We supply makers of uninterruptible supplies, alarm panels and ride-on toys, whose trays and wiring already exist.
We need a sealed 12 V, 12 Ah lead-acid battery of the absorbed-glass-mat kind, which never needs topping up.

1. Capacity: 12 Ah at 0.6 A, down to 10.5 V. It must also carry 12 A continuously.
2. Volume: 500,000 a year, at a factory cost of no more than 15 dollars each.
3. Bay: the case must fit trays made for 151 x 98 mm, with its overall length and width within 2% of that. The case top is 95 mm above the tray, within 2%, and no part of the battery itself may stand above 102 mm.
4. Mass: 4.0 kg at most when filled, since alarm cabinets hang on walls.
5. Connection: two blades 6.3 x 0.8 to IEC 61210, both at one short end, with centres 76 to 82 mm apart. Our customers' insulated receptacles are 6.5 mm thick and take up to 80 N to push on or pull off.
6. Safety: it works in any position without spilling. Surplus gas is let out at between 15 and 45 kPa, and no air gets back in.
7. Indoor use, 0 to 40 °C.
8. Polarity must be plain to see from above, without a label.
9. The first lot is for fitting and line set-up, in a plant that stocks no lead metal or lead paste. It is dry and uncharged, made from the same drawings in ordinary stocked materials. The ratings and the mass apply to the charged product.

We have injection, rubber and stamping presses, sheet-metal work, machining, several kinds of casting, plating, plastic and metal welding, resin dispensing and a battery plate line. Catalogue suppliers cover seals, fasteners, springs and connectors.

The designer's answer:

**Six cells and two terminals at one end**

Twelve volts means six cells of 2 V in series. The tray fixes the footprint, so I draw the case at 151 x 97 mm and 95 mm high. Both blades must sit at one short end, which decides the layout. Six thin cells in line along the 151 mm would start and finish the chain at opposite ends. They also use the room worse: each cell would be about 23 mm thick and hold two positive plates at the pitch I need, so 12 plates 88 mm wide, or 1,056 mm of plate width. Two rows of three cells hold 30 plates of 41.5 mm, or 1,245 mm. The chain then runs down one row, crosses at the blind end and comes back.

**Acid sets the capacity**

Each cell gets five positive plates between six negative ones. The positives are 41.5 x 68.3 x 2.7 mm, the negatives 41.5 x 71 x 1.7 mm. One positive plate holds about 6.5 cm³ of paste, so a cell has 32.7 cm³ x 4.3 g/cm³ = 140 g of lead dioxide, or 11.7 g per Ah. Acid is scarcer. I put 93 ml of density 1.34 into each cell: 93 x 1.34 x 0.44 = 55 g of sulfuric acid, and at 3.66 g per Ah that is 15 Ah. Twelve uses 80% of it.

More dioxide would help cycle life, but 20 g per Ah adds 8.3 x 12 x 6 = 600 g. Even after the acid it displaces, the battery would weigh about 4.1 kg, over the limit, and have less of the acid that it runs short of.

Mats and pastes have about 98 ml of pores for these 93 ml, so all the acid should be soaked up and the battery work in any position; with only 5 ml to spare, that has to be tested. Each positive plate stands in a folded mat, 2.7 mm thick when free and squeezed into a gap of about 2.1 mm. The cell must have moulding draft, so I let the plate group fan out with it: 44.1 mm thick at the floor and 45.3 mm at the plate tops. Ten mat layers share the difference, and the squeeze runs from 25% below to 20% on top. Five ribs on each end wall of a cell press on the outer plates and let acid pass behind them.

The grids are punched from strip, which at 33 million a year is quicker than casting them singly. Punching wants webs of at least about 0.8 of the thickness. The positive grid is 1.21 mm thick with 1 mm wires.

**Current over the partitions**

Five links must carry current from cell to cell without letting acid follow. Welding through holes in the partitions needs five separate welds and puts a possible leak at each hole. I take the links over the top instead, and cast each in one piece with the bars of both its cells. All six groups' lugs dip into one open mould, and seven straps are made at once. That serves the cost aim.

Each bar is 46 x 9 x 3.5 mm. The arch is 3 mm thick and nearly 8 mm wide, about 23 mm², so 12 A is about 0.5 A/mm². Its 3 mm slot clears the 1.4 mm partition by about 0.7 mm a side and its rim by 1 mm. The bars sit 5 mm above the plates, out of reach of the opposite polarity.

A hot-plate-welded lid can't seal round these arches. So the lid has grooves filled with epoxy, widened to a pool at each link. Rim and partitions dip 3 mm into the resin, which also locks the links and holds the plate groups down. That choice settles the plastic: epoxy bonds to ABS, and hardly to polypropylene.

Container, lid and cover are injection moulded. The outer walls are 2.7 mm. If one cell stands at 39 kPa, the most I allow for before its vent opens, a clamped wall panel sees 0.5 x 0.039 x (47.6/2.73)² = 6 MPa. A partition, taken at its thinnest with no pressure behind it, sees 0.5 x 0.039 x (47.6/1.4)² = 23 MPa, about half of what ABS yields at.

**Letting gas out**

Each cell has a tube in the lid, used first for filling and then for venting. A spring valve in each would mean several small parts six times over. A plain EPDM cap does the job alone: its 7.8 mm bore grips an 8.5 mm tube, gas stretches it off, and vacuum seats it harder. I estimate that it opens at about 27 kPa. A small cross under the cover plate stands 0.4 mm above each crown, so the cap can lift between the arms but can't come off. Gas leaves along shallow tracks to a notch in the long edge.

**A blade that takes a push**

The receptacle is 6.5 mm thick and must clear the lid. I put the blade's top at 100 mm, which leaves 4.2 mm below it and 1.35 mm under the receptacle. The blade is therefore on a tall leg, and a push bends it. I size it for 80 N. Held only by resin level with the well, the leg has a lever of 4.9 mm: 80 x 4.9 / (7.7 x 0.8²/6) = 477 MPa, far over the 250 MPa or so at which the brass yields. A bead of stiff resin up the leg cuts the lever to 2.1 mm and the stress to 205 MPa.

The tab is tinned brass, stamped, and soldered to a shoulder on the post. A bought O-ring 6 x 1.5 seals the post under the resin, squeezed 20% when centred. The resin is black at minus and red at plus, beside moulded signs.

**The dry first lot**

The dry lot keeps every dimension. Its parts list has copper for the grids, brass CC754S for the straps, castable refractory ceramic for the pastes and felt for the mats. The charged product takes lead-calcium-tin strip, lead-tin, lead paste and glass microfibre in the same places.

The dry lot's straps are cast apart, and slots are milled in them for the lugs: 1.5 mm wide for the positive ones of 1.21 mm, and 1 mm for the negative ones of 0.76 mm. Lead-free solder fills the room round each lug, which the strap's own metal fills in the charged product.

**Building it partly upside down**

Grids are pasted and cured, mats folded round the positives, and groups stacked. Each group is squeezed and pushed into its cell until it is 15 mm short of the floor. The case is turned over, the lugs are dipped and the straps cast, clear of the rim. In the dry lot, ready-made straps lie in a heated jig instead, and the lugs dip into the molten solder in their slots. The groups are then pressed home. Epoxy goes into the upturned lid and the inverted battery is lowered into it. O-rings, tabs and well resin follow, then acid and the forming charge. The valve caps go on next. The cover slides in under the blades, drops into its recess and is welded ultrasonically at 18 pegs; the nearest is 12.7 mm from a live blade. The blades' own caps go on last.

**Check against the brief**

1. Capacity: to be tested; the acid allows 15 Ah. At 12 A the blade carries 3.2 A/mm² beside its hole; the temperature rise is to be tested.
2. Cost: not costed. The single casting dip, punched grids, one-piece valves and a lid without slides serve it. Materials and labour must still be added up against the 15 dollars, and the line's rate worked out for 500,000 a year.
3. Bay: the sizes are met, at 151 x 97 mm overall, 95 mm to the case top, 100 mm over the blades and 101 mm over their caps. Draft narrows the foot to 149.6 x 95.6 mm, so it has about 1.2 mm of play a side across a 98 mm tray. Lengthwise, a 151 mm tray leaves 0.7 mm a side at the foot but none at the seam, 83 mm up, so moulding tolerance and any bulge of the end walls must be checked against the real trays.
4. Mass: met by calculation, at 3.58 kg filled against 4.0 kg.
5. Connection: blade size, 78 mm centres and receptacle room are met. Strength is to be tested: 205 MPa at 80 N leaves a margin of only 1.2, and that depends on the bead and on the brass's temper, which the parts list must still specify.
6. Spilling, relief pressure and tightness against air coming back in: to be tested.
7. Temperature: to be tested.
8. Polarity: met, by signs and colour.
9. Dry lot: the materials are met from ordinary stock, though this brass has a little lead in its alloy. Casting the straps onto the lugs is missed, because brass is poured far hotter than lead-tin and can't be dipped beside an ABS case, and it shrinks differently in the mould. This lot's straps are therefore soldered to the lugs, and the model shows them so, not cast on. Setting up the casting dip has to wait for lead-tin, with which its heat and timing must be worked out.

Some weak spots stay open. The end walls carry the mats' push for years, and their creep is unknown; it must be worked out with the gas pressure added, and the walls thickened if they move too far. A post hard against one side of its hole leaves the O-ring 13% squeezed on one side; unless it proves tight like that, the 6.4 mm hole must be made closer. There is no fuse inside, and a short gives about 12 V / 0.02 ohm = 600 A, so the host must have one. Whether the customers' existing wiring does is a question for the buyer, not yet answered. That fuse can't stop a dropped tool from shorting bare blades, so each wears an insulating cap of grey EPDM. It slides on over the tip as a receptacle does, and its bore is 0.3 mm smaller than the blade in width and thickness, so the rubber grips all round. A hood, open at the back, reaches 2 mm past the leg and down to 0.5 mm above the bead, so that a straight tool lying across both caps can't touch the legs. The caps come off one at a time, each just before its receptacle goes on. Surges are limited by the blade: 180 A for five seconds would warm its full section by about 120 K if no heat left, and the metal beside its hole by 120 x (6.35/4.65)² = 224 K, so the surge to be allowed must be worked out for that section. And nothing can be opened for repair.

design.py (build123d, millimetres) builds the pieces and their assembly, and ends with product, the parts list, where each made piece names the folder of its shop programs. Its other words: bodies: what moves as one, the first standing still; joins: how the copies of a body hold; order: each copy with the way it comes from, and how far; show: about six seconds of the product at work; in_place: wound, tied or threaded where it sits; limbs: a latch, tab or flap that bends as part of its piece; yearly: how many are made in a year; spec: the ratings, loads, sizes and flows of such a product; tools: tool points with their payload; fills: oil, gas, sand, potting or vacuum in a vessel, not drawn.

FILE: design.py
"""12 V 12 Ah valve-regulated lead-acid (AGM) battery: six cells in two rows of three."""
from functools import cache
from math import radians, tan

from build123d import *


GRID_METAL = "copper"
STRAP_METAL = "brass CC754S"
PASTE = "castable refractory ceramic"
MAT = "felt"

# Case: within the 151 x 98 footprint that bays for 12 Ah blocks take
LENGTH, WIDTH, CORNER_R = 151, 97, 2.5
HEIGHT, SEAM_Z = 95, 83
FLOOR, BASE_R = 2.5, 1
DIMPLE_D, DIMPLE_DEPTH = 10, 0.6  # round the sprue
DRAFT, LID_DRAFT, CAST_DRAFT, RISER_DRAFT = 0.5, 1, 2, 1

# Cells, their ribs, and the tongue on the rim
CELL_PITCH_X, CELL_PITCH_Y = 49, 46.5
PARTITION, CELL_R = 1.4, 1
CELL_L, CELL_W = CELL_PITCH_X - PARTITION, CELL_PITCH_Y - PARTITION
INSIDE_L, INSIDE_W = 3 * CELL_PITCH_X - PARTITION, 2 * CELL_PITCH_Y - PARTITION
RIM_Z, TONGUE, TONGUE_R, RIM_LEAD = 87, 1.2, 1.2, 0.3
RIBS, RIB_PITCH, RIB_W, RIB_RAMP = 5, 9, 1.2, 4.5

# Top of the lid
END_STEP, END_STEP_W = 1.5, 41
STEP_Z, SLOPE_Z = 89, 90
SIDE_SLOPE = {SLOPE_Z: 0, 93: 0.9, HEIGHT: 2}  # how far each long side has drawn in at each height
BROW_R, RUN_OUT, RUN_OUT_X = 1.5, 4, 58
RUN_OUT_R, EDGE_R, COVER_R = 1, 0.5, 0.3
RECESS_L, RECESS_W, RECESS_X, RECESS_R = 129, 89, -8.25, 1.75
NOTCH_W, NOTCH_DEPTH = 4.5, 0.7
POST_X, POST_Y = 66, 39
WELL, WELL_R = 13.5, 0.2
MARK_D, MARK_PITCH, MARK_DEPTH = 7, 29.5, 0.5
SIGN_L, SIGN_W, SIGN_R = 6, 1.2, 0.3

# Grooves, wells and gas tracks of the lid
DECK, LIP = 2, 1.2
GLUE_GAP, GROOVE_Z, GROOVE_LEAD, FREEBOARD = 0.3, 87.5, 0.4, 1
POOL_L, POOL_W, POOL_WALL = 13, 10.4, 1.5
CORE_OUT_L, CORE_OUT_W, CORE_OUT_X, CORE_OUT_PITCH = 12, 27, 65, 32.5
END_CORE_W, END_CORE_PITCH = 8, 53
SIDE_CORE_L, SIDE_CORE_SPAN, SIDE_CORE_X = 132, 93.5, -9
WELL_Z, POST_HOLE, POST_LEAD = 89, 6.4, 1.2
BOSS, BOSS_R, BOSS_SHIFT, BOSS_Z = 14, 4, 1.5, 84.5
RING_BORE, RING_CORD = 6, 1.5
GLAND_D, GLAND_DEPTH, GLAND_LEAD, GLAND_LEAD_ANGLE = 8.5, 2.4, 0.5, 25
VALVE_PITCH, VALVE_WELL_D, VALVE_WELL_Z, VALVE_WALL = 42, 14, 87, 1.5
TUBE_D, TUBE_BORE, TUBE_Z, TUBE_LEAD = 8.5, 5.5, 91.5, 0.5
TRACK_W, TRACK_DEPTH = 2, 0.6

# Underside of the cover plate, and valve caps
COVER_T, COVER_PLAY = 1.5, 0.25
PEG_L, PEG_W, PEG_H, DIRECTOR = 10, 1, 0.6, 0.4
EDGE_PEG_X, EDGE_PEG_PITCH, INNER_PEG_PITCH = -15, (24, 80), (36.5, 24)
CROSS_L, CROSS_W, CROSS_H = 10, 1, 0.7
CAP_BORE, CAP_WALL, CAP_H = 7.8, 0.9, 4.7  # in 40 Shore A, its grip lets go at about 27 kPa
CAP_FLEX = 12  # degrees that gas lifts the cap between two arms of the cross
RELIEF_BAR = 0.39  # at most
RECESS_Z = HEIGHT - COVER_T
CEILING_Z = RECESS_Z - DECK

# Plates and mats
PLATES = {"Positive": 5, "Negative": 6}  # in a cell
PLATE_T = {"Positive": 2.7, "Negative": 1.7}
GRID_T = {"Positive": 1.21, "Negative": 0.76}  # stock gauges, buried in the paste
MAT_T, MAT_W, MAT_OVERHANG, MAT_SQUEEZE = 2.7, 44, 2, 0.6
PLATE_W, PLATE_TOP = 41.5, 73.5
PLATE_H = {"Positive": PLATE_TOP - FLOOR - MAT_T, "Negative": PLATE_TOP - FLOOR}  # the positive stands in its mat's fold
FRAME, WIRE, GRID_R = 1.5, 1, 0.7
COLUMNS, ROWS = 4, 12
LUG_W, LUG_H = 4, 7
LUG_OFFSET = POST_Y - CELL_PITCH_Y / 2
FOLD_R = (PLATE_T["Positive"] - MAT_SQUEEZE) / 2
FOLD_Z = FLOOR + MAT_T + FOLD_R
MAT_LEG = PLATE_TOP + MAT_OVERHANG - FOLD_Z
PLATE_PITCH = sum(PLATE_T.values()) + 2 * (MAT_T - MAT_SQUEEZE)
STACK = PLATES["Positive"] * PLATE_PITCH + PLATE_T["Negative"]
GROUP_Z = (FLOOR + PLATE_TOP) / 2  # where squeeze, pitch and stack hold

# Straps, links and posts
LINK_L, LINK_W, LINK_T, LINK_R, THROAT = 9.5, 8, 3, 4, 3
STRAP_L, STRAP_W, STRAP_T, STRAP_R = CELL_PITCH_X - THROAT, 9, 3.5, 1
STRAP_Z, LINK_Z = 78.5, 88
LUG_SLOT = {"Positive": 1.5, "Negative": 1}  # milled for soldering; where straps are cast on, their metal fills it
INNER_STRAP_Y = CELL_PITCH_Y - POST_Y
POST_D, SHOULDER_Z, POST_R = 6.3, 91.5, 0.3
SPIGOT_D, SPIGOT_H = 4.4, 1.5

# Tab: flat quick-connect blade 6.3 x 0.8 (IEC 61210, size 250)
BLADE_W, BLADE_L, TAB_T = 6.35, 8.2, 0.8
TAB_W, SHOULDER_R, TAB_BEND_R = 7.7, 0.4, 1
TIP_CHAMFER, TIP_BEVEL = 1, 0.2
DETENT_L, DETENT_W, DETENT_R, DETENT_FROM_TIP = 2.6, 1.7, 0.3, 4.7
NICK_W, NICK_DEPTH, NICK_FROM_TIP = 1, 0.3, 7.1
TIP_X, LEG_X = -15.3, -5.9  # from the post's axis
TAB_TOP = 100  # leaves 4.2 under the blade for an insulated receptacle
TAB_H = TAB_TOP - SHOULDER_Z
FOOT_X, FOOT_HOLE = 4.5, 4.6
BLADE_CAP_WALL, BLADE_CAP_DEPTH, BLADE_CAP_GRIP = 1, 2, 0.3  # ends 0.5 above the resin's mound
HOOD_PLAY, HOOD_REACH = 0.2, 2  # round the tab's bend, and past its leg

# Resin in the terminal wells, and its mound, which backs the tab's leg against the 80 N of a receptacle
RESIN_Z, MOUND_LEAN = 94.7, 8
MOUND = {RESIN_Z: (4.2, 5.4), 96.7: (2.5, 4.9), 97.5: (1.2, 4.4)}  # half axes at each height


def run(height, angle):
    """How far a drafted face moves over a height."""
    return height * tan(radians(angle))


# The chain of cells from minus to plus: column, row, and the side (y) of the negative lugs
CHAIN = [(1, 1, 1), (0, 1, -1), (-1, 1, 1), (-1, -1, 1), (0, -1, -1), (1, -1, 1)]
CELLS = GridLocations(CELL_PITCH_X, CELL_PITCH_Y, 3, 2).locations
VALVES = GridLocations(VALVE_PITCH, CELL_PITCH_Y, 3, 2).locations
PEGS = [
    *[Pos(EDGE_PEG_X, 0) * at for at in GridLocations(*EDGE_PEG_PITCH, 5, 2)],
    *[Pos(RECESS_X, 0) * at for at in GridLocations(*INNER_PEG_PITCH, 4, 2)],
]
POSTS = [Pos(POST_X, side * POST_Y) for side in (1, -1)]  # minus, plus
MARKS = [Pos(POST_X, side * MARK_PITCH / 2) for side in (1, -1)]
# Links over the partitions, along the rows and between them; +x points to the positive plates
LINKS = [Pos(x * CELL_PITCH_X / 2, row * y) * Rot(Z=turn) for row, turn in ((1, 0), (-1, 180)) for x, y in ((1, INNER_STRAP_Y), (-1, POST_Y))]
CROSSOVER = Pos(-CELL_PITCH_X, 0) * Rot(Z=90)
POOLS = [*LINKS, CROSSOVER]
# The rows of lugs that each kind of strap joins, from its link or post
LUG_ROWS = {
    "Link": {"Positive": Pos(X=CELL_PITCH_X / 2), "Negative": Pos(X=-CELL_PITCH_X / 2)},
    "Crossover": {"Positive": Pos(X=INNER_STRAP_Y) * Rot(Z=90), "Negative": Pos(X=-INNER_STRAP_Y) * Rot(Z=90)},
    **{f"{pole} post": {pole: Pos(X=CELL_PITCH_X - POST_X)} for pole in PLATES},
}
UPRIGHT = Plane.YZ.location


def make_rib():
    """It presses on a cell's outer plate and lets acid pass behind it; its ramp leads the group in."""
    foot, crest = (STACK / 2 + run(z - GROUP_Z, DRAFT) for z in (FLOOR, PLATE_TOP))
    wall, top = CELL_L / 2, PLATE_TOP + RIB_RAMP
    with BuildPart() as rib:
        with BuildSketch(Plane.XZ):
            Polygon((foot, FLOOR), (wall, FLOOR), (wall, top), (crest, PLATE_TOP), align=None)
        extrude(amount=RIB_W / 2, both=True)
        draft(rib.faces().filter_by(Axis.Y), Plane.XY.offset(top), DRAFT)
    return rib.part


def make_container():
    rib = make_rib()
    with BuildPart() as container:
        with BuildSketch(Plane.XY.offset(SEAM_Z)):
            RectangleRounded(LENGTH, WIDTH, CORNER_R)
        extrude(amount=-SEAM_Z, taper=DRAFT)
        fillet(container.edges().group_by(Axis.Z)[0], BASE_R)
        with BuildSketch(Plane.XY.offset(SEAM_Z)):
            RectangleRounded(INSIDE_L + 2 * TONGUE, INSIDE_W + 2 * TONGUE, TONGUE_R)
        extrude(amount=RIM_Z - SEAM_Z, taper=DRAFT)
        with BuildSketch(Plane.XY.offset(RIM_Z)):
            with Locations(CELLS):
                RectangleRounded(CELL_L, CELL_W, CELL_R + run(RIM_Z, DRAFT))
        extrude(amount=FLOOR - RIM_Z, taper=DRAFT, mode=Mode.SUBTRACT)
        fillet(container.edges(Select.LAST).group_by(Axis.Z)[0], EDGE_R)
        # Lead-in for the plate groups and the lid's grooves
        chamfer(container.edges().group_by(Axis.Z)[-1], RIM_LEAD)
        with Locations(CELLS), PolarLocations(0, 2), GridLocations(0, RIB_PITCH, 1, RIBS):
            add(rib)
        # The sprue's scar lies in a dimple, clear of the tray
        with BuildSketch():
            Circle(DIMPLE_D / 2)
        extrude(amount=DIMPLE_DEPTH, taper=45, mode=Mode.SUBTRACT)
    return container.part


def make_grooves():
    """The lid's grooves over rim and partitions, widened to a pool round each link."""
    with BuildPart() as grooves:
        with BuildSketch(Plane.XY.offset(SEAM_Z)):
            RectangleRounded(INSIDE_L + 2 * (TONGUE + GLUE_GAP), INSIDE_W + 2 * (TONGUE + GLUE_GAP), TONGUE_R + GLUE_GAP)
            with Locations(CELLS):
                RectangleRounded(CELL_L - 2 * GLUE_GAP, CELL_W - 2 * GLUE_GAP, CELL_R + LIP, mode=Mode.SUBTRACT)
            with Locations(POOLS):
                RectangleRounded(POOL_L, POOL_W, CELL_R)
        extrude(amount=CEILING_Z - SEAM_Z)
        draft(grooves.faces().filter_by(Plane.XY, reverse=True), Plane.XY.offset(SEAM_Z), DRAFT)
        # Shallower at the terminal end, and narrower where they core out the shoulders
        with BuildSketch(Plane.XY.offset(GROOVE_Z)):
            Rectangle(2 * LENGTH, WIDTH)
            with Locations((-DECK, 0)):
                RectangleRounded(INSIDE_L, INSIDE_W - 2 * LIP, CELL_R, mode=Mode.SUBTRACT)
            with Locations((SIDE_CORE_X, 0)):
                RectangleRounded(SIDE_CORE_L, SIDE_CORE_SPAN, CORNER_R, mode=Mode.SUBTRACT)
            with Locations((INSIDE_L / 2, 0)), GridLocations(0, END_CORE_PITCH, 1, 2):
                RectangleRounded(END_CORE_W, END_CORE_W, CELL_R, mode=Mode.SUBTRACT)
        extrude(amount=HEIGHT - GROOVE_Z, taper=-DRAFT, mode=Mode.SUBTRACT)
    return grooves.part


def make_valve_well():
    """The hollow of a valve well, round and through its filling and vent tube."""
    foot, tube_h = VALVE_WELL_Z - VALVE_WALL, TUBE_Z - VALVE_WELL_Z
    mouth_r, neck_r = TUBE_BORE / 2 - run(TUBE_Z - foot, LID_DRAFT), TUBE_D / 2 - run(tube_h, DRAFT)
    with BuildPart() as well:
        with BuildSketch(Plane.XZ):
            Polygon((0, foot), (TUBE_BORE / 2, foot), (mouth_r, TUBE_Z), (neck_r - TUBE_LEAD, TUBE_Z), (neck_r, TUBE_Z - TUBE_LEAD),
                    (TUBE_D / 2, VALVE_WELL_Z), (VALVE_WELL_D / 2, VALVE_WELL_Z),
                    (VALVE_WELL_D / 2 + run(HEIGHT - VALVE_WELL_Z, LID_DRAFT), HEIGHT), (0, HEIGHT), align=None)
        revolve()
    return well.part


def make_skirt(top):
    with BuildPart() as skirt:
        with BuildSketch(Plane.XY.offset(SEAM_Z)):
            RectangleRounded(LENGTH, WIDTH, CORNER_R)
        extrude(amount=top - SEAM_Z, taper=LID_DRAFT)
    return skirt.part


def make_shoulders():
    """Both long sides of the lid slope in, and are rounded into the top, as is the blind end."""
    with BuildPart() as shoulders:
        for z, inset in SIDE_SLOPE.items():
            lean = run(z - SEAM_Z, LID_DRAFT)
            with BuildSketch(Plane.XY.offset(z)):
                RectangleRounded(LENGTH - 2 * lean, WIDTH - 2 * (lean + inset), CORNER_R - lean)
        loft()
        fillet(shoulders.edges().group_by(Axis.Z)[-1], BROW_R)
        add(make_skirt(SLOPE_Z))
        split(bisect_by=Plane.YZ.offset(POST_X), keep=Keep.BOTTOM)
    return shoulders.part


def make_terminal_end():
    """It keeps the lid's full width round the wells, steps in between them, and runs out into the shoulders."""
    lean = run(STEP_Z - SEAM_Z, LID_DRAFT)
    x, y = LENGTH / 2 - lean, WIDTH / 2 - lean
    half = [(x - END_STEP, END_STEP_W / 2 - END_STEP), (x, END_STEP_W / 2), (x, y), (RUN_OUT_X, y), (RUN_OUT_X - RUN_OUT, y - RUN_OUT)]
    with BuildPart() as end:
        with BuildSketch(Plane.XY.offset(STEP_Z)) as plan:
            Polygon(*half, *[(u, -v) for u, v in reversed(half)], align=None)
            corners = plan.vertices().filter_by(lambda v: v.X > POST_X and abs(v.Y) > POST_Y)
            run_outs = plan.vertices().filter_by(lambda v: v not in corners)
            fillet(corners, CORNER_R - lean)
            fillet([plan.vertices().sort_by_distance(v)[0] for v in run_outs], RUN_OUT_R)
        extrude(amount=HEIGHT - STEP_Z, taper=LID_DRAFT)
        fillet(end.edges().group_by(Axis.Z)[-1], EDGE_R)
    return end.part


def make_lid():
    valve_well = make_valve_well()
    pocket_l, pocket_w = CELL_L - 2 * (GLUE_GAP + LIP), CELL_W - 2 * (GLUE_GAP + LIP)
    with BuildPart() as lid:
        add(make_skirt(STEP_Z))
        add(make_terminal_end())
        add(make_shoulders())
        # Head room of the cells, inside the lips of grooves and pools
        with BuildSketch(Plane.XY.offset(SEAM_Z)):
            with Locations(CELLS):
                RectangleRounded(pocket_l, pocket_w, CELL_R)
            with Locations(POOLS):
                RectangleRounded(POOL_L + 2 * POOL_WALL, POOL_W + 2 * POOL_WALL, CELL_R + LIP, mode=Mode.SUBTRACT)
        extrude(amount=CEILING_Z - SEAM_Z, taper=LID_DRAFT, mode=Mode.SUBTRACT)
        with BuildSketch(Plane.XY.offset(CEILING_Z)):
            with Locations((CORE_OUT_X, 0)), GridLocations(0, CORE_OUT_PITCH, 1, 2):
                RectangleRounded(CORE_OUT_L, CORE_OUT_W, CELL_R)
        extrude(amount=COVER_T, taper=LID_DRAFT, mode=Mode.SUBTRACT)
        # Bosses under the valve wells, the terminal wells and their glands
        with BuildSketch(Plane.XY.offset(CEILING_Z)):
            with Locations(VALVES):
                Circle(VALVE_WELL_D / 2 + VALVE_WALL)
        extrude(amount=VALVE_WELL_Z - VALVE_WALL - CEILING_Z, taper=LID_DRAFT)
        with BuildSketch(Plane.XY.offset(WELL_Z - DECK)):
            with Locations(POSTS):
                RectangleRounded(WELL + 2 * POOL_WALL, WELL + 2 * POOL_WALL, POOL_WALL)
        extrude(amount=CEILING_Z - WELL_Z + DECK, taper=-LID_DRAFT)
        with BuildSketch(Plane.XY.offset(BOSS_Z)):
            with Locations((POST_X + BOSS_SHIFT, 0)), GridLocations(0, 2 * (POST_Y + BOSS_SHIFT), 1, 2):
                RectangleRounded(BOSS, BOSS, BOSS_R)
        extrude(amount=WELL_Z - DECK - BOSS_Z, taper=-LID_DRAFT)
        add(make_grooves(), mode=Mode.SUBTRACT)
        chamfer(lid.edges(Select.LAST).group_by(Axis.Z)[0], GROOVE_LEAD)
        # Recess for the cover plate, with the vent notch
        with BuildSketch(Plane.XY.offset(HEIGHT)):
            with Locations((RECESS_X, 0)):
                RectangleRounded(RECESS_L, RECESS_W, RECESS_R)
        extrude(amount=-COVER_T, taper=LID_DRAFT, mode=Mode.SUBTRACT)
        with BuildSketch(Plane.XY.offset(HEIGHT)):
            with Locations((0, RECESS_W / 2)):
                Trapezoid(NOTCH_W + 2 * NOTCH_DEPTH, 2 * NOTCH_DEPTH, 45)
        extrude(amount=-COVER_T - TRACK_DEPTH, mode=Mode.SUBTRACT)
        # Gas tracks from the valve wells to the notch, and sockets for the cover's pegs
        with BuildSketch(Plane.XY.offset(RECESS_Z)):
            with GridLocations(0, CELL_PITCH_Y, 1, 2):
                Rectangle(2 * VALVE_PITCH, TRACK_W)
            with Locations((0, RECESS_W / 2)):
                Rectangle(TRACK_W, (RECESS_W + CELL_PITCH_Y) / 2, align=(Align.CENTER, Align.MAX))
        extrude(amount=-TRACK_DEPTH, mode=Mode.SUBTRACT)
        with BuildSketch(Plane.XY.offset(RECESS_Z)):
            with Locations(PEGS):
                SlotOverall(PEG_L + 2 * COVER_PLAY, PEG_W + 2 * COVER_PLAY)
        extrude(amount=-PEG_H, taper=LID_DRAFT, mode=Mode.SUBTRACT)
        with Locations(VALVES):
            add(valve_well, mode=Mode.SUBTRACT)
        # Terminal wells, with a gland for an O-ring 6 x 1.5 round each post, and a cone below that finds the post
        with BuildSketch(Plane.XY.offset(WELL_Z)):
            with Locations(POSTS):
                RectangleRounded(WELL, WELL, WELL_R)
        extrude(amount=HEIGHT - WELL_Z, taper=-LID_DRAFT, mode=Mode.SUBTRACT)
        with Locations([Pos(Z=WELL_Z) * post for post in POSTS]):
            CounterBoreHole(POST_HOLE / 2, GLAND_D / 2, GLAND_DEPTH, WELL_Z - BOSS_Z)
        with BuildSketch(Plane.XY.offset(WELL_Z - GLAND_LEAD)):
            with Locations(POSTS):
                Circle(GLAND_D / 2)
        extrude(amount=GLAND_LEAD, taper=-GLAND_LEAD_ANGLE, mode=Mode.SUBTRACT)
        with BuildSketch(Plane.XY.offset(BOSS_Z)):
            with Locations(POSTS):
                Circle(POST_HOLE / 2 + POST_LEAD)
        extrude(amount=POST_LEAD, taper=45, mode=Mode.SUBTRACT)
        # Polarity signs, standing in sunk discs
        with BuildSketch(Plane.XY.offset(HEIGHT)):
            with Locations(MARKS):
                Circle(MARK_D / 2)
        extrude(amount=-MARK_DEPTH, mode=Mode.SUBTRACT)
        with BuildPart() as signs:
            with BuildSketch(Plane.XY.offset(HEIGHT)):
                with Locations(MARKS):
                    SlotOverall(SIGN_L, SIGN_W, rotation=90)
                with Locations(MARKS[1]):
                    SlotOverall(SIGN_L, SIGN_W)
            extrude(amount=-MARK_DEPTH)
            fillet(signs.edges().group_by(Axis.Z)[-1], SIGN_R)
    return lid.part


def make_lid_seal():
    """Epoxy as it cures in the upturned lid, round the rim, the partitions and the links; it stops short of the lips."""
    link = make_link().moved(Pos(Z=STRAP_Z))
    with BuildPart() as seal:
        add(make_grooves())
        split(bisect_by=Plane.XY.offset(SEAM_Z + FREEBOARD))
        add(make_container(), mode=Mode.SUBTRACT)
        with Locations(POOLS):
            add(link, mode=Mode.SUBTRACT)
    return seal.part


def make_peg():
    """An oblong peg under the cover. Its energy director is drawn as moulded, and melts into the socket's floor."""
    with BuildPart() as peg:
        with BuildSketch():
            SlotOverall(PEG_L, PEG_W)
        extrude(amount=-PEG_H, taper=LID_DRAFT)
        with BuildSketch(Plane.YZ):
            Polygon((-DIRECTOR, -PEG_H), (0, -PEG_H - DIRECTOR), (DIRECTOR, -PEG_H), align=None)
        extrude(amount=(PEG_L - PEG_W) / 2, both=True)
    return peg.part


def make_cover_plate():
    """Its underside is z = 0."""
    peg = make_peg()
    with BuildPart() as cover:
        with BuildSketch():
            with Locations((RECESS_X, 0)):
                RectangleRounded(RECESS_L - 2 * COVER_PLAY, RECESS_W - 2 * COVER_PLAY, RECESS_R - COVER_PLAY)
        extrude(amount=COVER_T, taper=LID_DRAFT)
        fillet(cover.edges().group_by(Axis.Z)[-1], COVER_R)
        # A cross over each cap keeps it on its tube
        with BuildSketch():
            with Locations(VALVES):
                SlotOverall(CROSS_L, CROSS_W)
                SlotOverall(CROSS_L, CROSS_W, rotation=90)
        extrude(amount=-CROSS_H)
        # The pegs are welded ultrasonically, so far from the blades that the horn clears them; the edge stays open for gas
        with Locations(PEGS):
            add(peg)
    return cover.part


def make_valve_cap():
    """Drawn unstretched; the crown rests on the tube's mouth at z = 0."""
    with BuildPart() as cap:
        with BuildSketch(Plane.XY.offset(CAP_WALL)):
            Circle(CAP_BORE / 2 + CAP_WALL)
        extrude(amount=-CAP_H)
        fillet(cap.edges().group_by(Axis.Z)[-1], EDGE_R)
        with BuildSketch():
            Circle(CAP_BORE / 2)
        extrude(amount=-CAP_H, mode=Mode.SUBTRACT)
    return cap.part


def windows(pole):
    """Width, height and places of a grid's windows."""
    pitch_x, pitch_y = (PLATE_W - 2 * FRAME + WIRE) / COLUMNS, (PLATE_H[pole] - 2 * FRAME + WIRE) / ROWS
    return pitch_x - WIRE, pitch_y - WIRE, GridLocations(pitch_x, pitch_y, COLUMNS, ROWS).local_locations


@cache
def make_grid(pole):
    width, height, places = windows(pole)
    with BuildPart() as grid:
        with BuildSketch() as outline:
            Rectangle(PLATE_W, PLATE_H[pole])
            with Locations((LUG_OFFSET, (PLATE_H[pole] + LUG_H) / 2)):
                Rectangle(LUG_W, LUG_H)
            fillet(outline.vertices(), GRID_R)
            with Locations(places):
                RectangleRounded(width, height, GRID_R, mode=Mode.SUBTRACT)
        extrude(amount=GRID_T[pole] / 2, both=True)
    return grid.part


def make_paste(pole):
    """Active mass: it fills the grid's windows and covers the wires on both faces."""
    with BuildPart() as paste:
        with BuildSketch():
            RectangleRounded(PLATE_W, PLATE_H[pole], GRID_R)
        extrude(amount=PLATE_T[pole] / 2, both=True)
        add(make_grid(pole), mode=Mode.SUBTRACT)
    return paste.part


def make_mat():
    """Folded in a U round a positive plate, about the y axis, and drawn at its free thickness."""
    with BuildPart() as mat:
        with BuildSketch(Plane.XZ):
            for radius, mode in ((FOLD_R + MAT_T, Mode.ADD), (FOLD_R, Mode.SUBTRACT)):
                Circle(radius, mode=mode)
                Rectangle(2 * radius, MAT_LEG, align=(Align.CENTER, Align.MIN), mode=mode)
        extrude(amount=MAT_W / 2, both=True)
    return mat.part


def fan(pole):
    """Places across a cell. The group takes the cell's draft, and all mats share it: 25% of squeeze below, 20% on top."""
    lean = DRAFT / (PLATES["Positive"] * PLATE_PITCH / 2)
    return [at * Pos(Z=GROUP_Z) * Rot(Y=lean * at.position.X) * Pos(Z=-GROUP_Z) for at in GridLocations(PLATE_PITCH, 0, PLATES[pole], 1)]


def plate_row(pole):
    """A cell's plates of one polarity, lugs toward +y, about the middle of the cell."""
    return [at * Pos(Z=PLATE_TOP - PLATE_H[pole] / 2) * UPRIGHT for at in fan(pole)]


@cache
def make_lug_slot(pole):
    """The room for a lug and its solder; the slot's floor, z = 0, rests on the lug, and its round ends clear the lug's corners."""
    with BuildPart() as slot:
        with BuildSketch():
            SlotOverall(LUG_W + LUG_SLOT[pole], LUG_SLOT[pole], rotation=90)
        extrude(amount=-LUG_H)
    return slot.part


def slots_under_strap(kind):
    return [row * Pos(Z=-STRAP_Z) * at * Pos(Z=PLATE_TOP + LUG_H) * make_lug_slot(pole) for pole, row in LUG_ROWS[kind].items() for at in fan(pole)]


def make_throat(length=2 * STRAP_W):
    """The slot under a link that takes the partition; it widens toward +y, the way that the mould's blade is drawn."""
    with BuildPart() as throat:
        with BuildSketch(Plane.XZ.offset(STRAP_W / 2)):
            SlotOverall(2 * (LINK_Z - STRAP_Z), THROAT, rotation=90)
        extrude(amount=-length, taper=-DRAFT)
    return throat.part


def make_link():
    """The arch that carries the current over a partition, x = 0, through a pool of the lid's epoxy."""
    with BuildPart() as link:
        with BuildSketch():
            Rectangle(LINK_L, LINK_W)
        extrude(amount=LINK_Z + LINK_T - STRAP_Z, taper=RISER_DRAFT)
        fillet(link.edges().group_by(Axis.Z)[-1].filter_by(Axis.Y), LINK_R)
        add(make_throat(), mode=Mode.SUBTRACT)
    return link.part


def make_post():
    """It stands on its strap; the shoulder carries the tab's foot clear of lid and O-ring."""
    with BuildPart() as post:
        with BuildSketch(Plane.XY.offset(STRAP_T)):
            Circle(POST_D / 2)
        extrude(amount=SHOULDER_Z - STRAP_Z - STRAP_T, taper=RISER_DRAFT)
        fillet(post.edges().sort_by(Axis.Z)[-1], POST_R)
        with BuildSketch(Plane.XY.offset(SHOULDER_Z - STRAP_Z)):
            Circle(SPIGOT_D / 2)
        extrude(amount=SPIGOT_H, taper=RISER_DRAFT)
        fillet(post.edges().sort_by(Axis.Z)[-1], POST_R)
    return post.part


def make_strap(kind):
    """Slotted for the plates' lugs: a bar with a post, or the bars of two cells in one with their link. Its underside is z = 0."""
    with BuildPart() as strap:
        with BuildSketch():
            with Locations(*LUG_ROWS[kind].values()):
                RectangleRounded(STRAP_L, STRAP_W, STRAP_R)
        extrude(amount=STRAP_T, taper=CAST_DRAFT)
        if kind.endswith("post"):
            add(make_post())
            fillet(strap.edges(Select.LAST).sort_by(Axis.Z)[0], STRAP_R)
        else:
            add(make_link())
            add(make_throat(), mode=Mode.SUBTRACT)
        add(slots_under_strap(kind), mode=Mode.SUBTRACT)
    return strap.part


def make_tab_strip(width):
    """Foot on the post's shoulder (z = 0), leg, and blade pointing inward, with a lead-in coined on both faces."""
    with BuildPart() as strip:
        with BuildSketch(Plane.XZ):
            with BuildLine():
                low, high, leg = TAB_T / 2, TAB_H - TAB_T / 2, LEG_X + TAB_T / 2
                FilletPolyline((FOOT_X, low), (leg, low), (leg, high), (TIP_X, high), radius=TAB_BEND_R + TAB_T / 2)
            trace(line_width=TAB_T)
        extrude(amount=width / 2, both=True)
        tip = strip.faces().sort_by(Axis.X)[0]
        chamfer(tip.edges().filter_by(Axis.Y), TIP_BEVEL, TIP_CHAMFER, reference=tip)
    return strip.part


def make_tab():
    with BuildPart() as tab:
        add(make_tab_strip(TAB_W))
        with BuildSketch() as plan:
            with Locations((TIP_X, 0)):
                Rectangle(BLADE_L, BLADE_W, align=(Align.MIN, Align.CENTER))
            with Locations((FOOT_X, 0)):
                Rectangle(FOOT_X - TIP_X - BLADE_L, TAB_W, align=(Align.MAX, Align.CENTER))
            fillet(plan.vertices().group_by(Axis.X)[1].sort_by(Axis.Y)[1:-1], SHOULDER_R)
            chamfer(plan.vertices().group_by(Axis.X)[0], TIP_CHAMFER)
            with Locations((TIP_X + DETENT_FROM_TIP, 0)):
                RectangleRounded(DETENT_L, DETENT_W, DETENT_R, mode=Mode.SUBTRACT)
            with Locations((TIP_X + NICK_FROM_TIP, -BLADE_W / 2)):
                Polygon((-NICK_W / 2, 0), (NICK_W / 2, 0), (0, NICK_DEPTH), align=None, mode=Mode.SUBTRACT)
            Circle(FOOT_HOLE / 2, mode=Mode.SUBTRACT)
        extrude(amount=TAB_H, mode=Mode.INTERSECT)
    return tab.part


def make_blade_cap():
    """A sleeve that grips the blade all round, with a hood over the tab's bend and leg. Drawn unstretched; the blade's top is z = 0."""
    neck, back = TIP_X + BLADE_L - SHOULDER_R, LEG_X + TAB_T + HOOD_REACH
    hood_w = TAB_W + 2 * HOOD_PLAY
    with BuildPart() as cap:
        with BuildSketch(Plane.XY.offset(BLADE_CAP_WALL)):
            with Locations((back, 0)):
                Rectangle(back - TIP_X + BLADE_CAP_WALL, hood_w + 2 * BLADE_CAP_WALL, align=(Align.MAX, Align.CENTER))
        extrude(amount=-BLADE_CAP_WALL - BLADE_CAP_DEPTH)
        fillet(cap.edges().group_by(Axis.Z)[-1], EDGE_R)
        with BuildSketch(Plane.YZ.offset(TIP_X)):
            with Locations((0, -TAB_T / 2)):
                Rectangle(BLADE_W - BLADE_CAP_GRIP, TAB_T - BLADE_CAP_GRIP)
        extrude(amount=BLADE_L, mode=Mode.SUBTRACT)
        # The hood is open below and behind, where the leg slides in
        with BuildSketch(Plane.XY.offset(HOOD_PLAY)):
            with Locations((back, 0)):
                Rectangle(back - neck, hood_w, align=(Align.MAX, Align.CENTER))
        extrude(amount=-HOOD_PLAY - BLADE_CAP_DEPTH, mode=Mode.SUBTRACT)
    return cap.part


def make_mound():
    """A bead of non-slump resin round the tab's leg; on the blade's side it leans back from the well's edge."""
    with BuildPart() as mound:
        for z, half_axes in MOUND.items():
            with BuildSketch(Plane.XY.offset(z - WELL_Z)):
                with Locations((LEG_X + TAB_T / 2, 0)):
                    Ellipse(*half_axes)
        loft()
        with BuildSketch(Plane.XY.offset(RESIN_Z - WELL_Z)):
            Rectangle(WELL, WELL)
        extrude(amount=TAB_TOP - RESIN_Z, taper=MOUND_LEAN, mode=Mode.INTERSECT)
    return mound.part


def make_terminal_seal():
    """Resin round the post, from the O-ring to above the solder joint; the well's floor is z = 0."""
    with BuildPart() as seal:
        with BuildSketch():
            RectangleRounded(WELL, WELL, WELL_R)
        extrude(amount=RESIN_Z - WELL_Z, taper=-LID_DRAFT)
        with BuildSketch(Plane.XY.offset(-GLAND_LEAD)):
            Circle(GLAND_D / 2)
        extrude(amount=GLAND_LEAD, taper=-GLAND_LEAD_ANGLE)
        add(make_mound())
        add(Pos(Z=STRAP_Z - WELL_Z) * make_post(), mode=Mode.SUBTRACT)
        add(Pos(Z=SHOULDER_Z - WELL_Z) * make_tab(), mode=Mode.SUBTRACT)
        # Solder fills the foot's hole
        with BuildSketch(Plane.XY.offset(SHOULDER_Z - WELL_Z)):
            Circle(FOOT_HOLE / 2)
        extrude(amount=TAB_T, mode=Mode.SUBTRACT)
    return seal.part


def make_o_ring():
    with BuildPart() as ring:
        Torus((RING_BORE + RING_CORD) / 2, RING_CORD / 2)
    return ring.part


def cell_place(cell, pole):
    """The middle of a cell, turned so that the lugs of this polarity lie toward +y."""
    column, row, side = cell
    return Pos(column * CELL_PITCH_X, row * CELL_PITCH_Y / 2) * Rot(Z=0 if (side > 0) == (pole == "Negative") else 180)


def plates(pole, piece):
    return [cell_place(cell, pole) * at * piece for cell in CHAIN for at in plate_row(pole)]


def mats(piece):
    return [cell_place(cell, "Positive") * at * Pos(Z=FOLD_Z) * piece for cell in CHAIN for at in fan("Positive")]


def straps(kind, *places):
    strap = make_strap(kind)
    return [Pos(Z=STRAP_Z) * at * strap for at in places]


if __name__ == "__main__":
    cap, ring, tab, resin = make_valve_cap(), make_o_ring(), make_tab(), make_terminal_seal()
    blade_cap = make_blade_cap()
    wells = [Pos(Z=WELL_Z) * post for post in POSTS]
    assembly = Compound(children=[
        Location() * make_container(),  # Container-1
        *plates("Positive", make_grid("Positive")),  # Positive grid
        *plates("Negative", make_grid("Negative")),  # Negative grid
        *plates("Positive", make_paste("Positive")),  # Positive paste
        *plates("Negative", make_paste("Negative")),  # Negative paste
        *mats(make_mat()),  # Mat
        *straps("Link", *LINKS),  # Link strap
        *straps("Crossover", CROSSOVER),  # Crossover strap
        *straps("Negative post", POSTS[0]),  # Negative post strap
        *straps("Positive post", POSTS[1]),  # Positive post strap
        Location() * make_lid(),  # Lid-1
        Location() * make_lid_seal(),  # Lid seal-1
        *[well * Pos(Z=RING_CORD / 2 - GLAND_DEPTH) * ring for well in wells],  # O-ring
        *[post * Pos(Z=SHOULDER_Z) * tab for post in POSTS],  # Tab
        wells[0] * resin,  # Black terminal seal-1
        wells[1] * resin,  # Red terminal seal-1
        *[valve * Pos(Z=TUBE_Z) * cap for valve in VALVES],  # Valve cap
        Pos(Z=RECESS_Z) * make_cover_plate(),  # Cover plate-1
        *[post * Pos(Z=TAB_TOP) * blade_cap for post in POSTS],  # Blade cap
    ])


def plate_numbers(n, pole):
    return range(n * PLATES[pole] + 1, (n + 1) * PLATES[pole] + 1)


def group_steps(n):
    """Paste the grids, wrap the positive plates, and stack them between the negative ones."""
    # Plates are pasted, cured and wrapped one by one and then laid face to face
    def copies(piece, pole):
        return [f"{piece}-{k}" for k in plate_numbers(n, pole)]
    return [
        {"put": copies("Positive grid", "Positive") + copies("Negative grid", "Negative")},
        {"put": copies("Positive paste", "Positive") + copies("Negative paste", "Negative"), "in_place": "poured"},
        {"put": copies("Mat", "Positive"), "from": DOWN, "travel": STRAP_Z},
    ]


UP, DOWN = [0, 0, 1], [0, 0, -1]
GREY = "#84867c plastic"
CELL_NUMBERS = range(len(CHAIN))
ALL_PLATES = [(n, pole, k) for n in CELL_NUMBERS for pole in PLATES for k in plate_numbers(n, pole)]
# From minus to plus: each cell's negative plates hang on one strap, and its positive plates on the next
STRAPS = ["Negative post strap-1", "Link strap-1", "Link strap-2", "Crossover strap-1", "Link strap-4", "Link strap-3", "Positive post strap-1"]
CAPS = [f"Valve cap-{n + 1}" for n in CELL_NUMBERS]
VENTS = [f"vent {n + 1}" for n in CELL_NUMBERS]
TERMINALS = [("Tab-1", "Negative post strap-1", "Black terminal seal-1"), ("Tab-2", "Positive post strap-1", "Red terminal seal-1")]

product = {
    "name": "12 V 12 Ah AGM battery",
    "yearly": 500000,
    "pieces": {
        "Container": {"folder": "container", "material": "ABS", "finish": GREY},
        "Lid": {"folder": "lid", "material": "ABS", "finish": GREY},
        "Cover plate": {"folder": "cover_plate", "material": "ABS", "finish": GREY},
        "Valve cap": {"folder": "valve_cap", "material": "rubber EPDM", "finish": "black rubber"},
        **{f"{pole} grid": {"folder": f"{pole.lower()}_grid", "material": GRID_METAL, "finish": "lead"} for pole in PLATES},
        "Positive paste": {"folder": "positive_paste", "material": PASTE, "finish": "#4a3228 plastic"},
        "Negative paste": {"folder": "negative_paste", "material": PASTE, "finish": "#6e7276 plastic"},
        "Mat": {"folder": "mat", "material": MAT, "finish": "white felt"},
        **{f"{kind} strap": {"folder": f"{kind} strap".lower().replace(" ", "_"), "material": STRAP_METAL, "finish": "lead"} for kind in LUG_ROWS},
        "Tab": {"folder": "tab", "material": "brass C260", "finish": "tin"},
        "Blade cap": {"folder": "blade_cap", "material": "rubber EPDM", "finish": GREY},
        "Lid seal": {"folder": "lid_seal", "material": "cast epoxy", "finish": "#b9a878 plastic"},
        "Black terminal seal": {"folder": "terminal_seal", "material": "cast epoxy", "finish": "#26292b plastic"},
        "Red terminal seal": {"folder": "terminal_seal", "material": "cast epoxy", "finish": "#d81e1e plastic"},
        "O-ring": {"bought": f"ORING {RING_BORE}x{RING_CORD}", "material": "rubber EPDM"},
    },
    "bodies": {"battery": []},
    "joins": [
        *[[f"{pole} paste-{k}", f"{pole} grid-{k}", "glue"] for _, pole, k in ALL_PLATES],  # no adhesive: the paste bonds as it cures
        *[[STRAPS[n + (pole == "Positive")], f"{pole} grid-{k}", "solder"] for n, pole, k in ALL_PLATES],  # lead-free; cast on in the charged product
        ["Lid seal-1", "Container-1", "glue"],
        ["Lid seal-1", "Lid-1", "glue"],
        *[["Lid seal-1", strap, "glue"] for strap in STRAPS[1:-1]],
        *[[tab, post, "solder"] for tab, post, _ in TERMINALS],  # soft solder, by iron, on the post's shoulder, with the blade in a jig
        *[[resin, other, "glue"] for tab, post, resin in TERMINALS for other in ("Lid-1", tab, post)],
        *[[cap, "Lid-1", "press"] for cap in CAPS],  # rubber stretched over its tube
        *[[f"Blade cap-{n}", f"Tab-{n}", "press"] for n in (1, 2)],  # rubber stretched over the blade
        ["Cover plate-1", "Lid-1", "weld"],  # ultrasonic
    ],
    "limbs": [{"name": vent, "of": cap, "box": [[CROSS_W / 2, CROSS_W / 2, -CAP_H], [CAP_BORE, CAP_BORE, CAP_H]],
               "at": list(valve.position + (0, 0, TUBE_Z + CAP_WALL)), "axis": [1, -1, 0], "range": [0, CAP_FLEX]}
              for vent, cap, valve in zip(VENTS, CAPS, VALVES)],
    "show": [{"move": {vent: angle for vent in VENTS}, "seconds": 3} for angle in (CAP_FLEX, 0)],
    # Sulfuric acid of density 1.34, 93 ml a cell, wholly soaked into the 98 ml of pores in mats and paste
    "fills": [{"in": "Container-1", "of": "electrolyte", "litres": 0.56}],
    "order": [
        {"put": ["Container-1"]},
        # Each group is squeezed and pushed in alone, through a shoe
        *[step for n in CELL_NUMBERS for step in (
            {"group": f"cell {n + 1}", "steps": group_steps(n)},
            {"put": [f"@cell {n + 1}"], "from": UP, "travel": HEIGHT})],
        # All straps are soldered on in one dip of the upturned case, with the groups 15 short of the floor; these are then pressed home
        {"put": STRAPS, "from": UP, "travel": 15},
        {"put": ["Lid-1"], "from": UP, "travel": 15},
        {"put": ["Lid seal-1"], "in_place": "poured"},  # metered into the upturned lid before it goes on
        {"put": ["O-ring-1", "O-ring-2"], "from": UP, "travel": 10},
        {"put": ["Tab-1", "Tab-2"], "from": UP, "travel": 10},
        {"put": [resin for _, _, resin in TERMINALS], "in_place": "poured"},
        {"put": CAPS, "from": UP, "travel": 10},  # after filling the acid and the forming charge
        # The cover slides in level under the blades, and drops into its recess
        {"put": ["Cover plate-1"], "path": [[0, 0, 3], [-8, 0, 0], [0, 0, 10]]},
        {"put": ["Blade cap-1", "Blade cap-2"], "from": [-1, 0, 0], "travel": 14},  # pulled off by hand, one at a time, for the receptacles
    ],
    "spec": {
        "size": [LENGTH, WIDTH, TAB_TOP + BLADE_CAP_WALL], "grams": 3580,
        "volts": 12, "amps": 12, "hz": 0, "ka": 0.6, "watts_lost": 3, "cooling": "AN",
        "mates": [["Tab-1", "quick-connect blade 6.3 x 0.8"], ["Tab-2", "quick-connect blade 6.3 x 0.8"], ["Container-1", "battery bay 151 x 98"]],
        # Gas from the farthest cell: through its tube, past the cap and along the tracks to the notch
        "flows": [{"of": "air", "bar": RELIEF_BAR, "in": list(VALVES[0].position + (0, 0, VALVE_WELL_Z)),
                   "out": [0, (RECESS_W + NOTCH_DEPTH - COVER_PLAY) / 2, HEIGHT - COVER_T / 2],
                   "open": {VENTS[0]: CAP_FLEX}, "shut": {VENTS[0]: 0}}],
        "loads": [
            # A receptacle is pushed onto one blade and pulled off the other; the cells stand at the highest relief pressure
            *[{"on": tab, "newtons": 80, "way": [way, 0, 0], "at": list(post.position + (TIP_X + BLADE_L / 4, 0, TAB_TOP - TAB_T / 2))}
              for (tab, _, _), post, way in zip(TERMINALS, POSTS, (1, -1))],
            {"in": "Container-1", "bar": RELIEF_BAR},
        ],
        "swap": {"pull": UP, "grip": "Container-1", "live": False, "tools": False},
    },
}
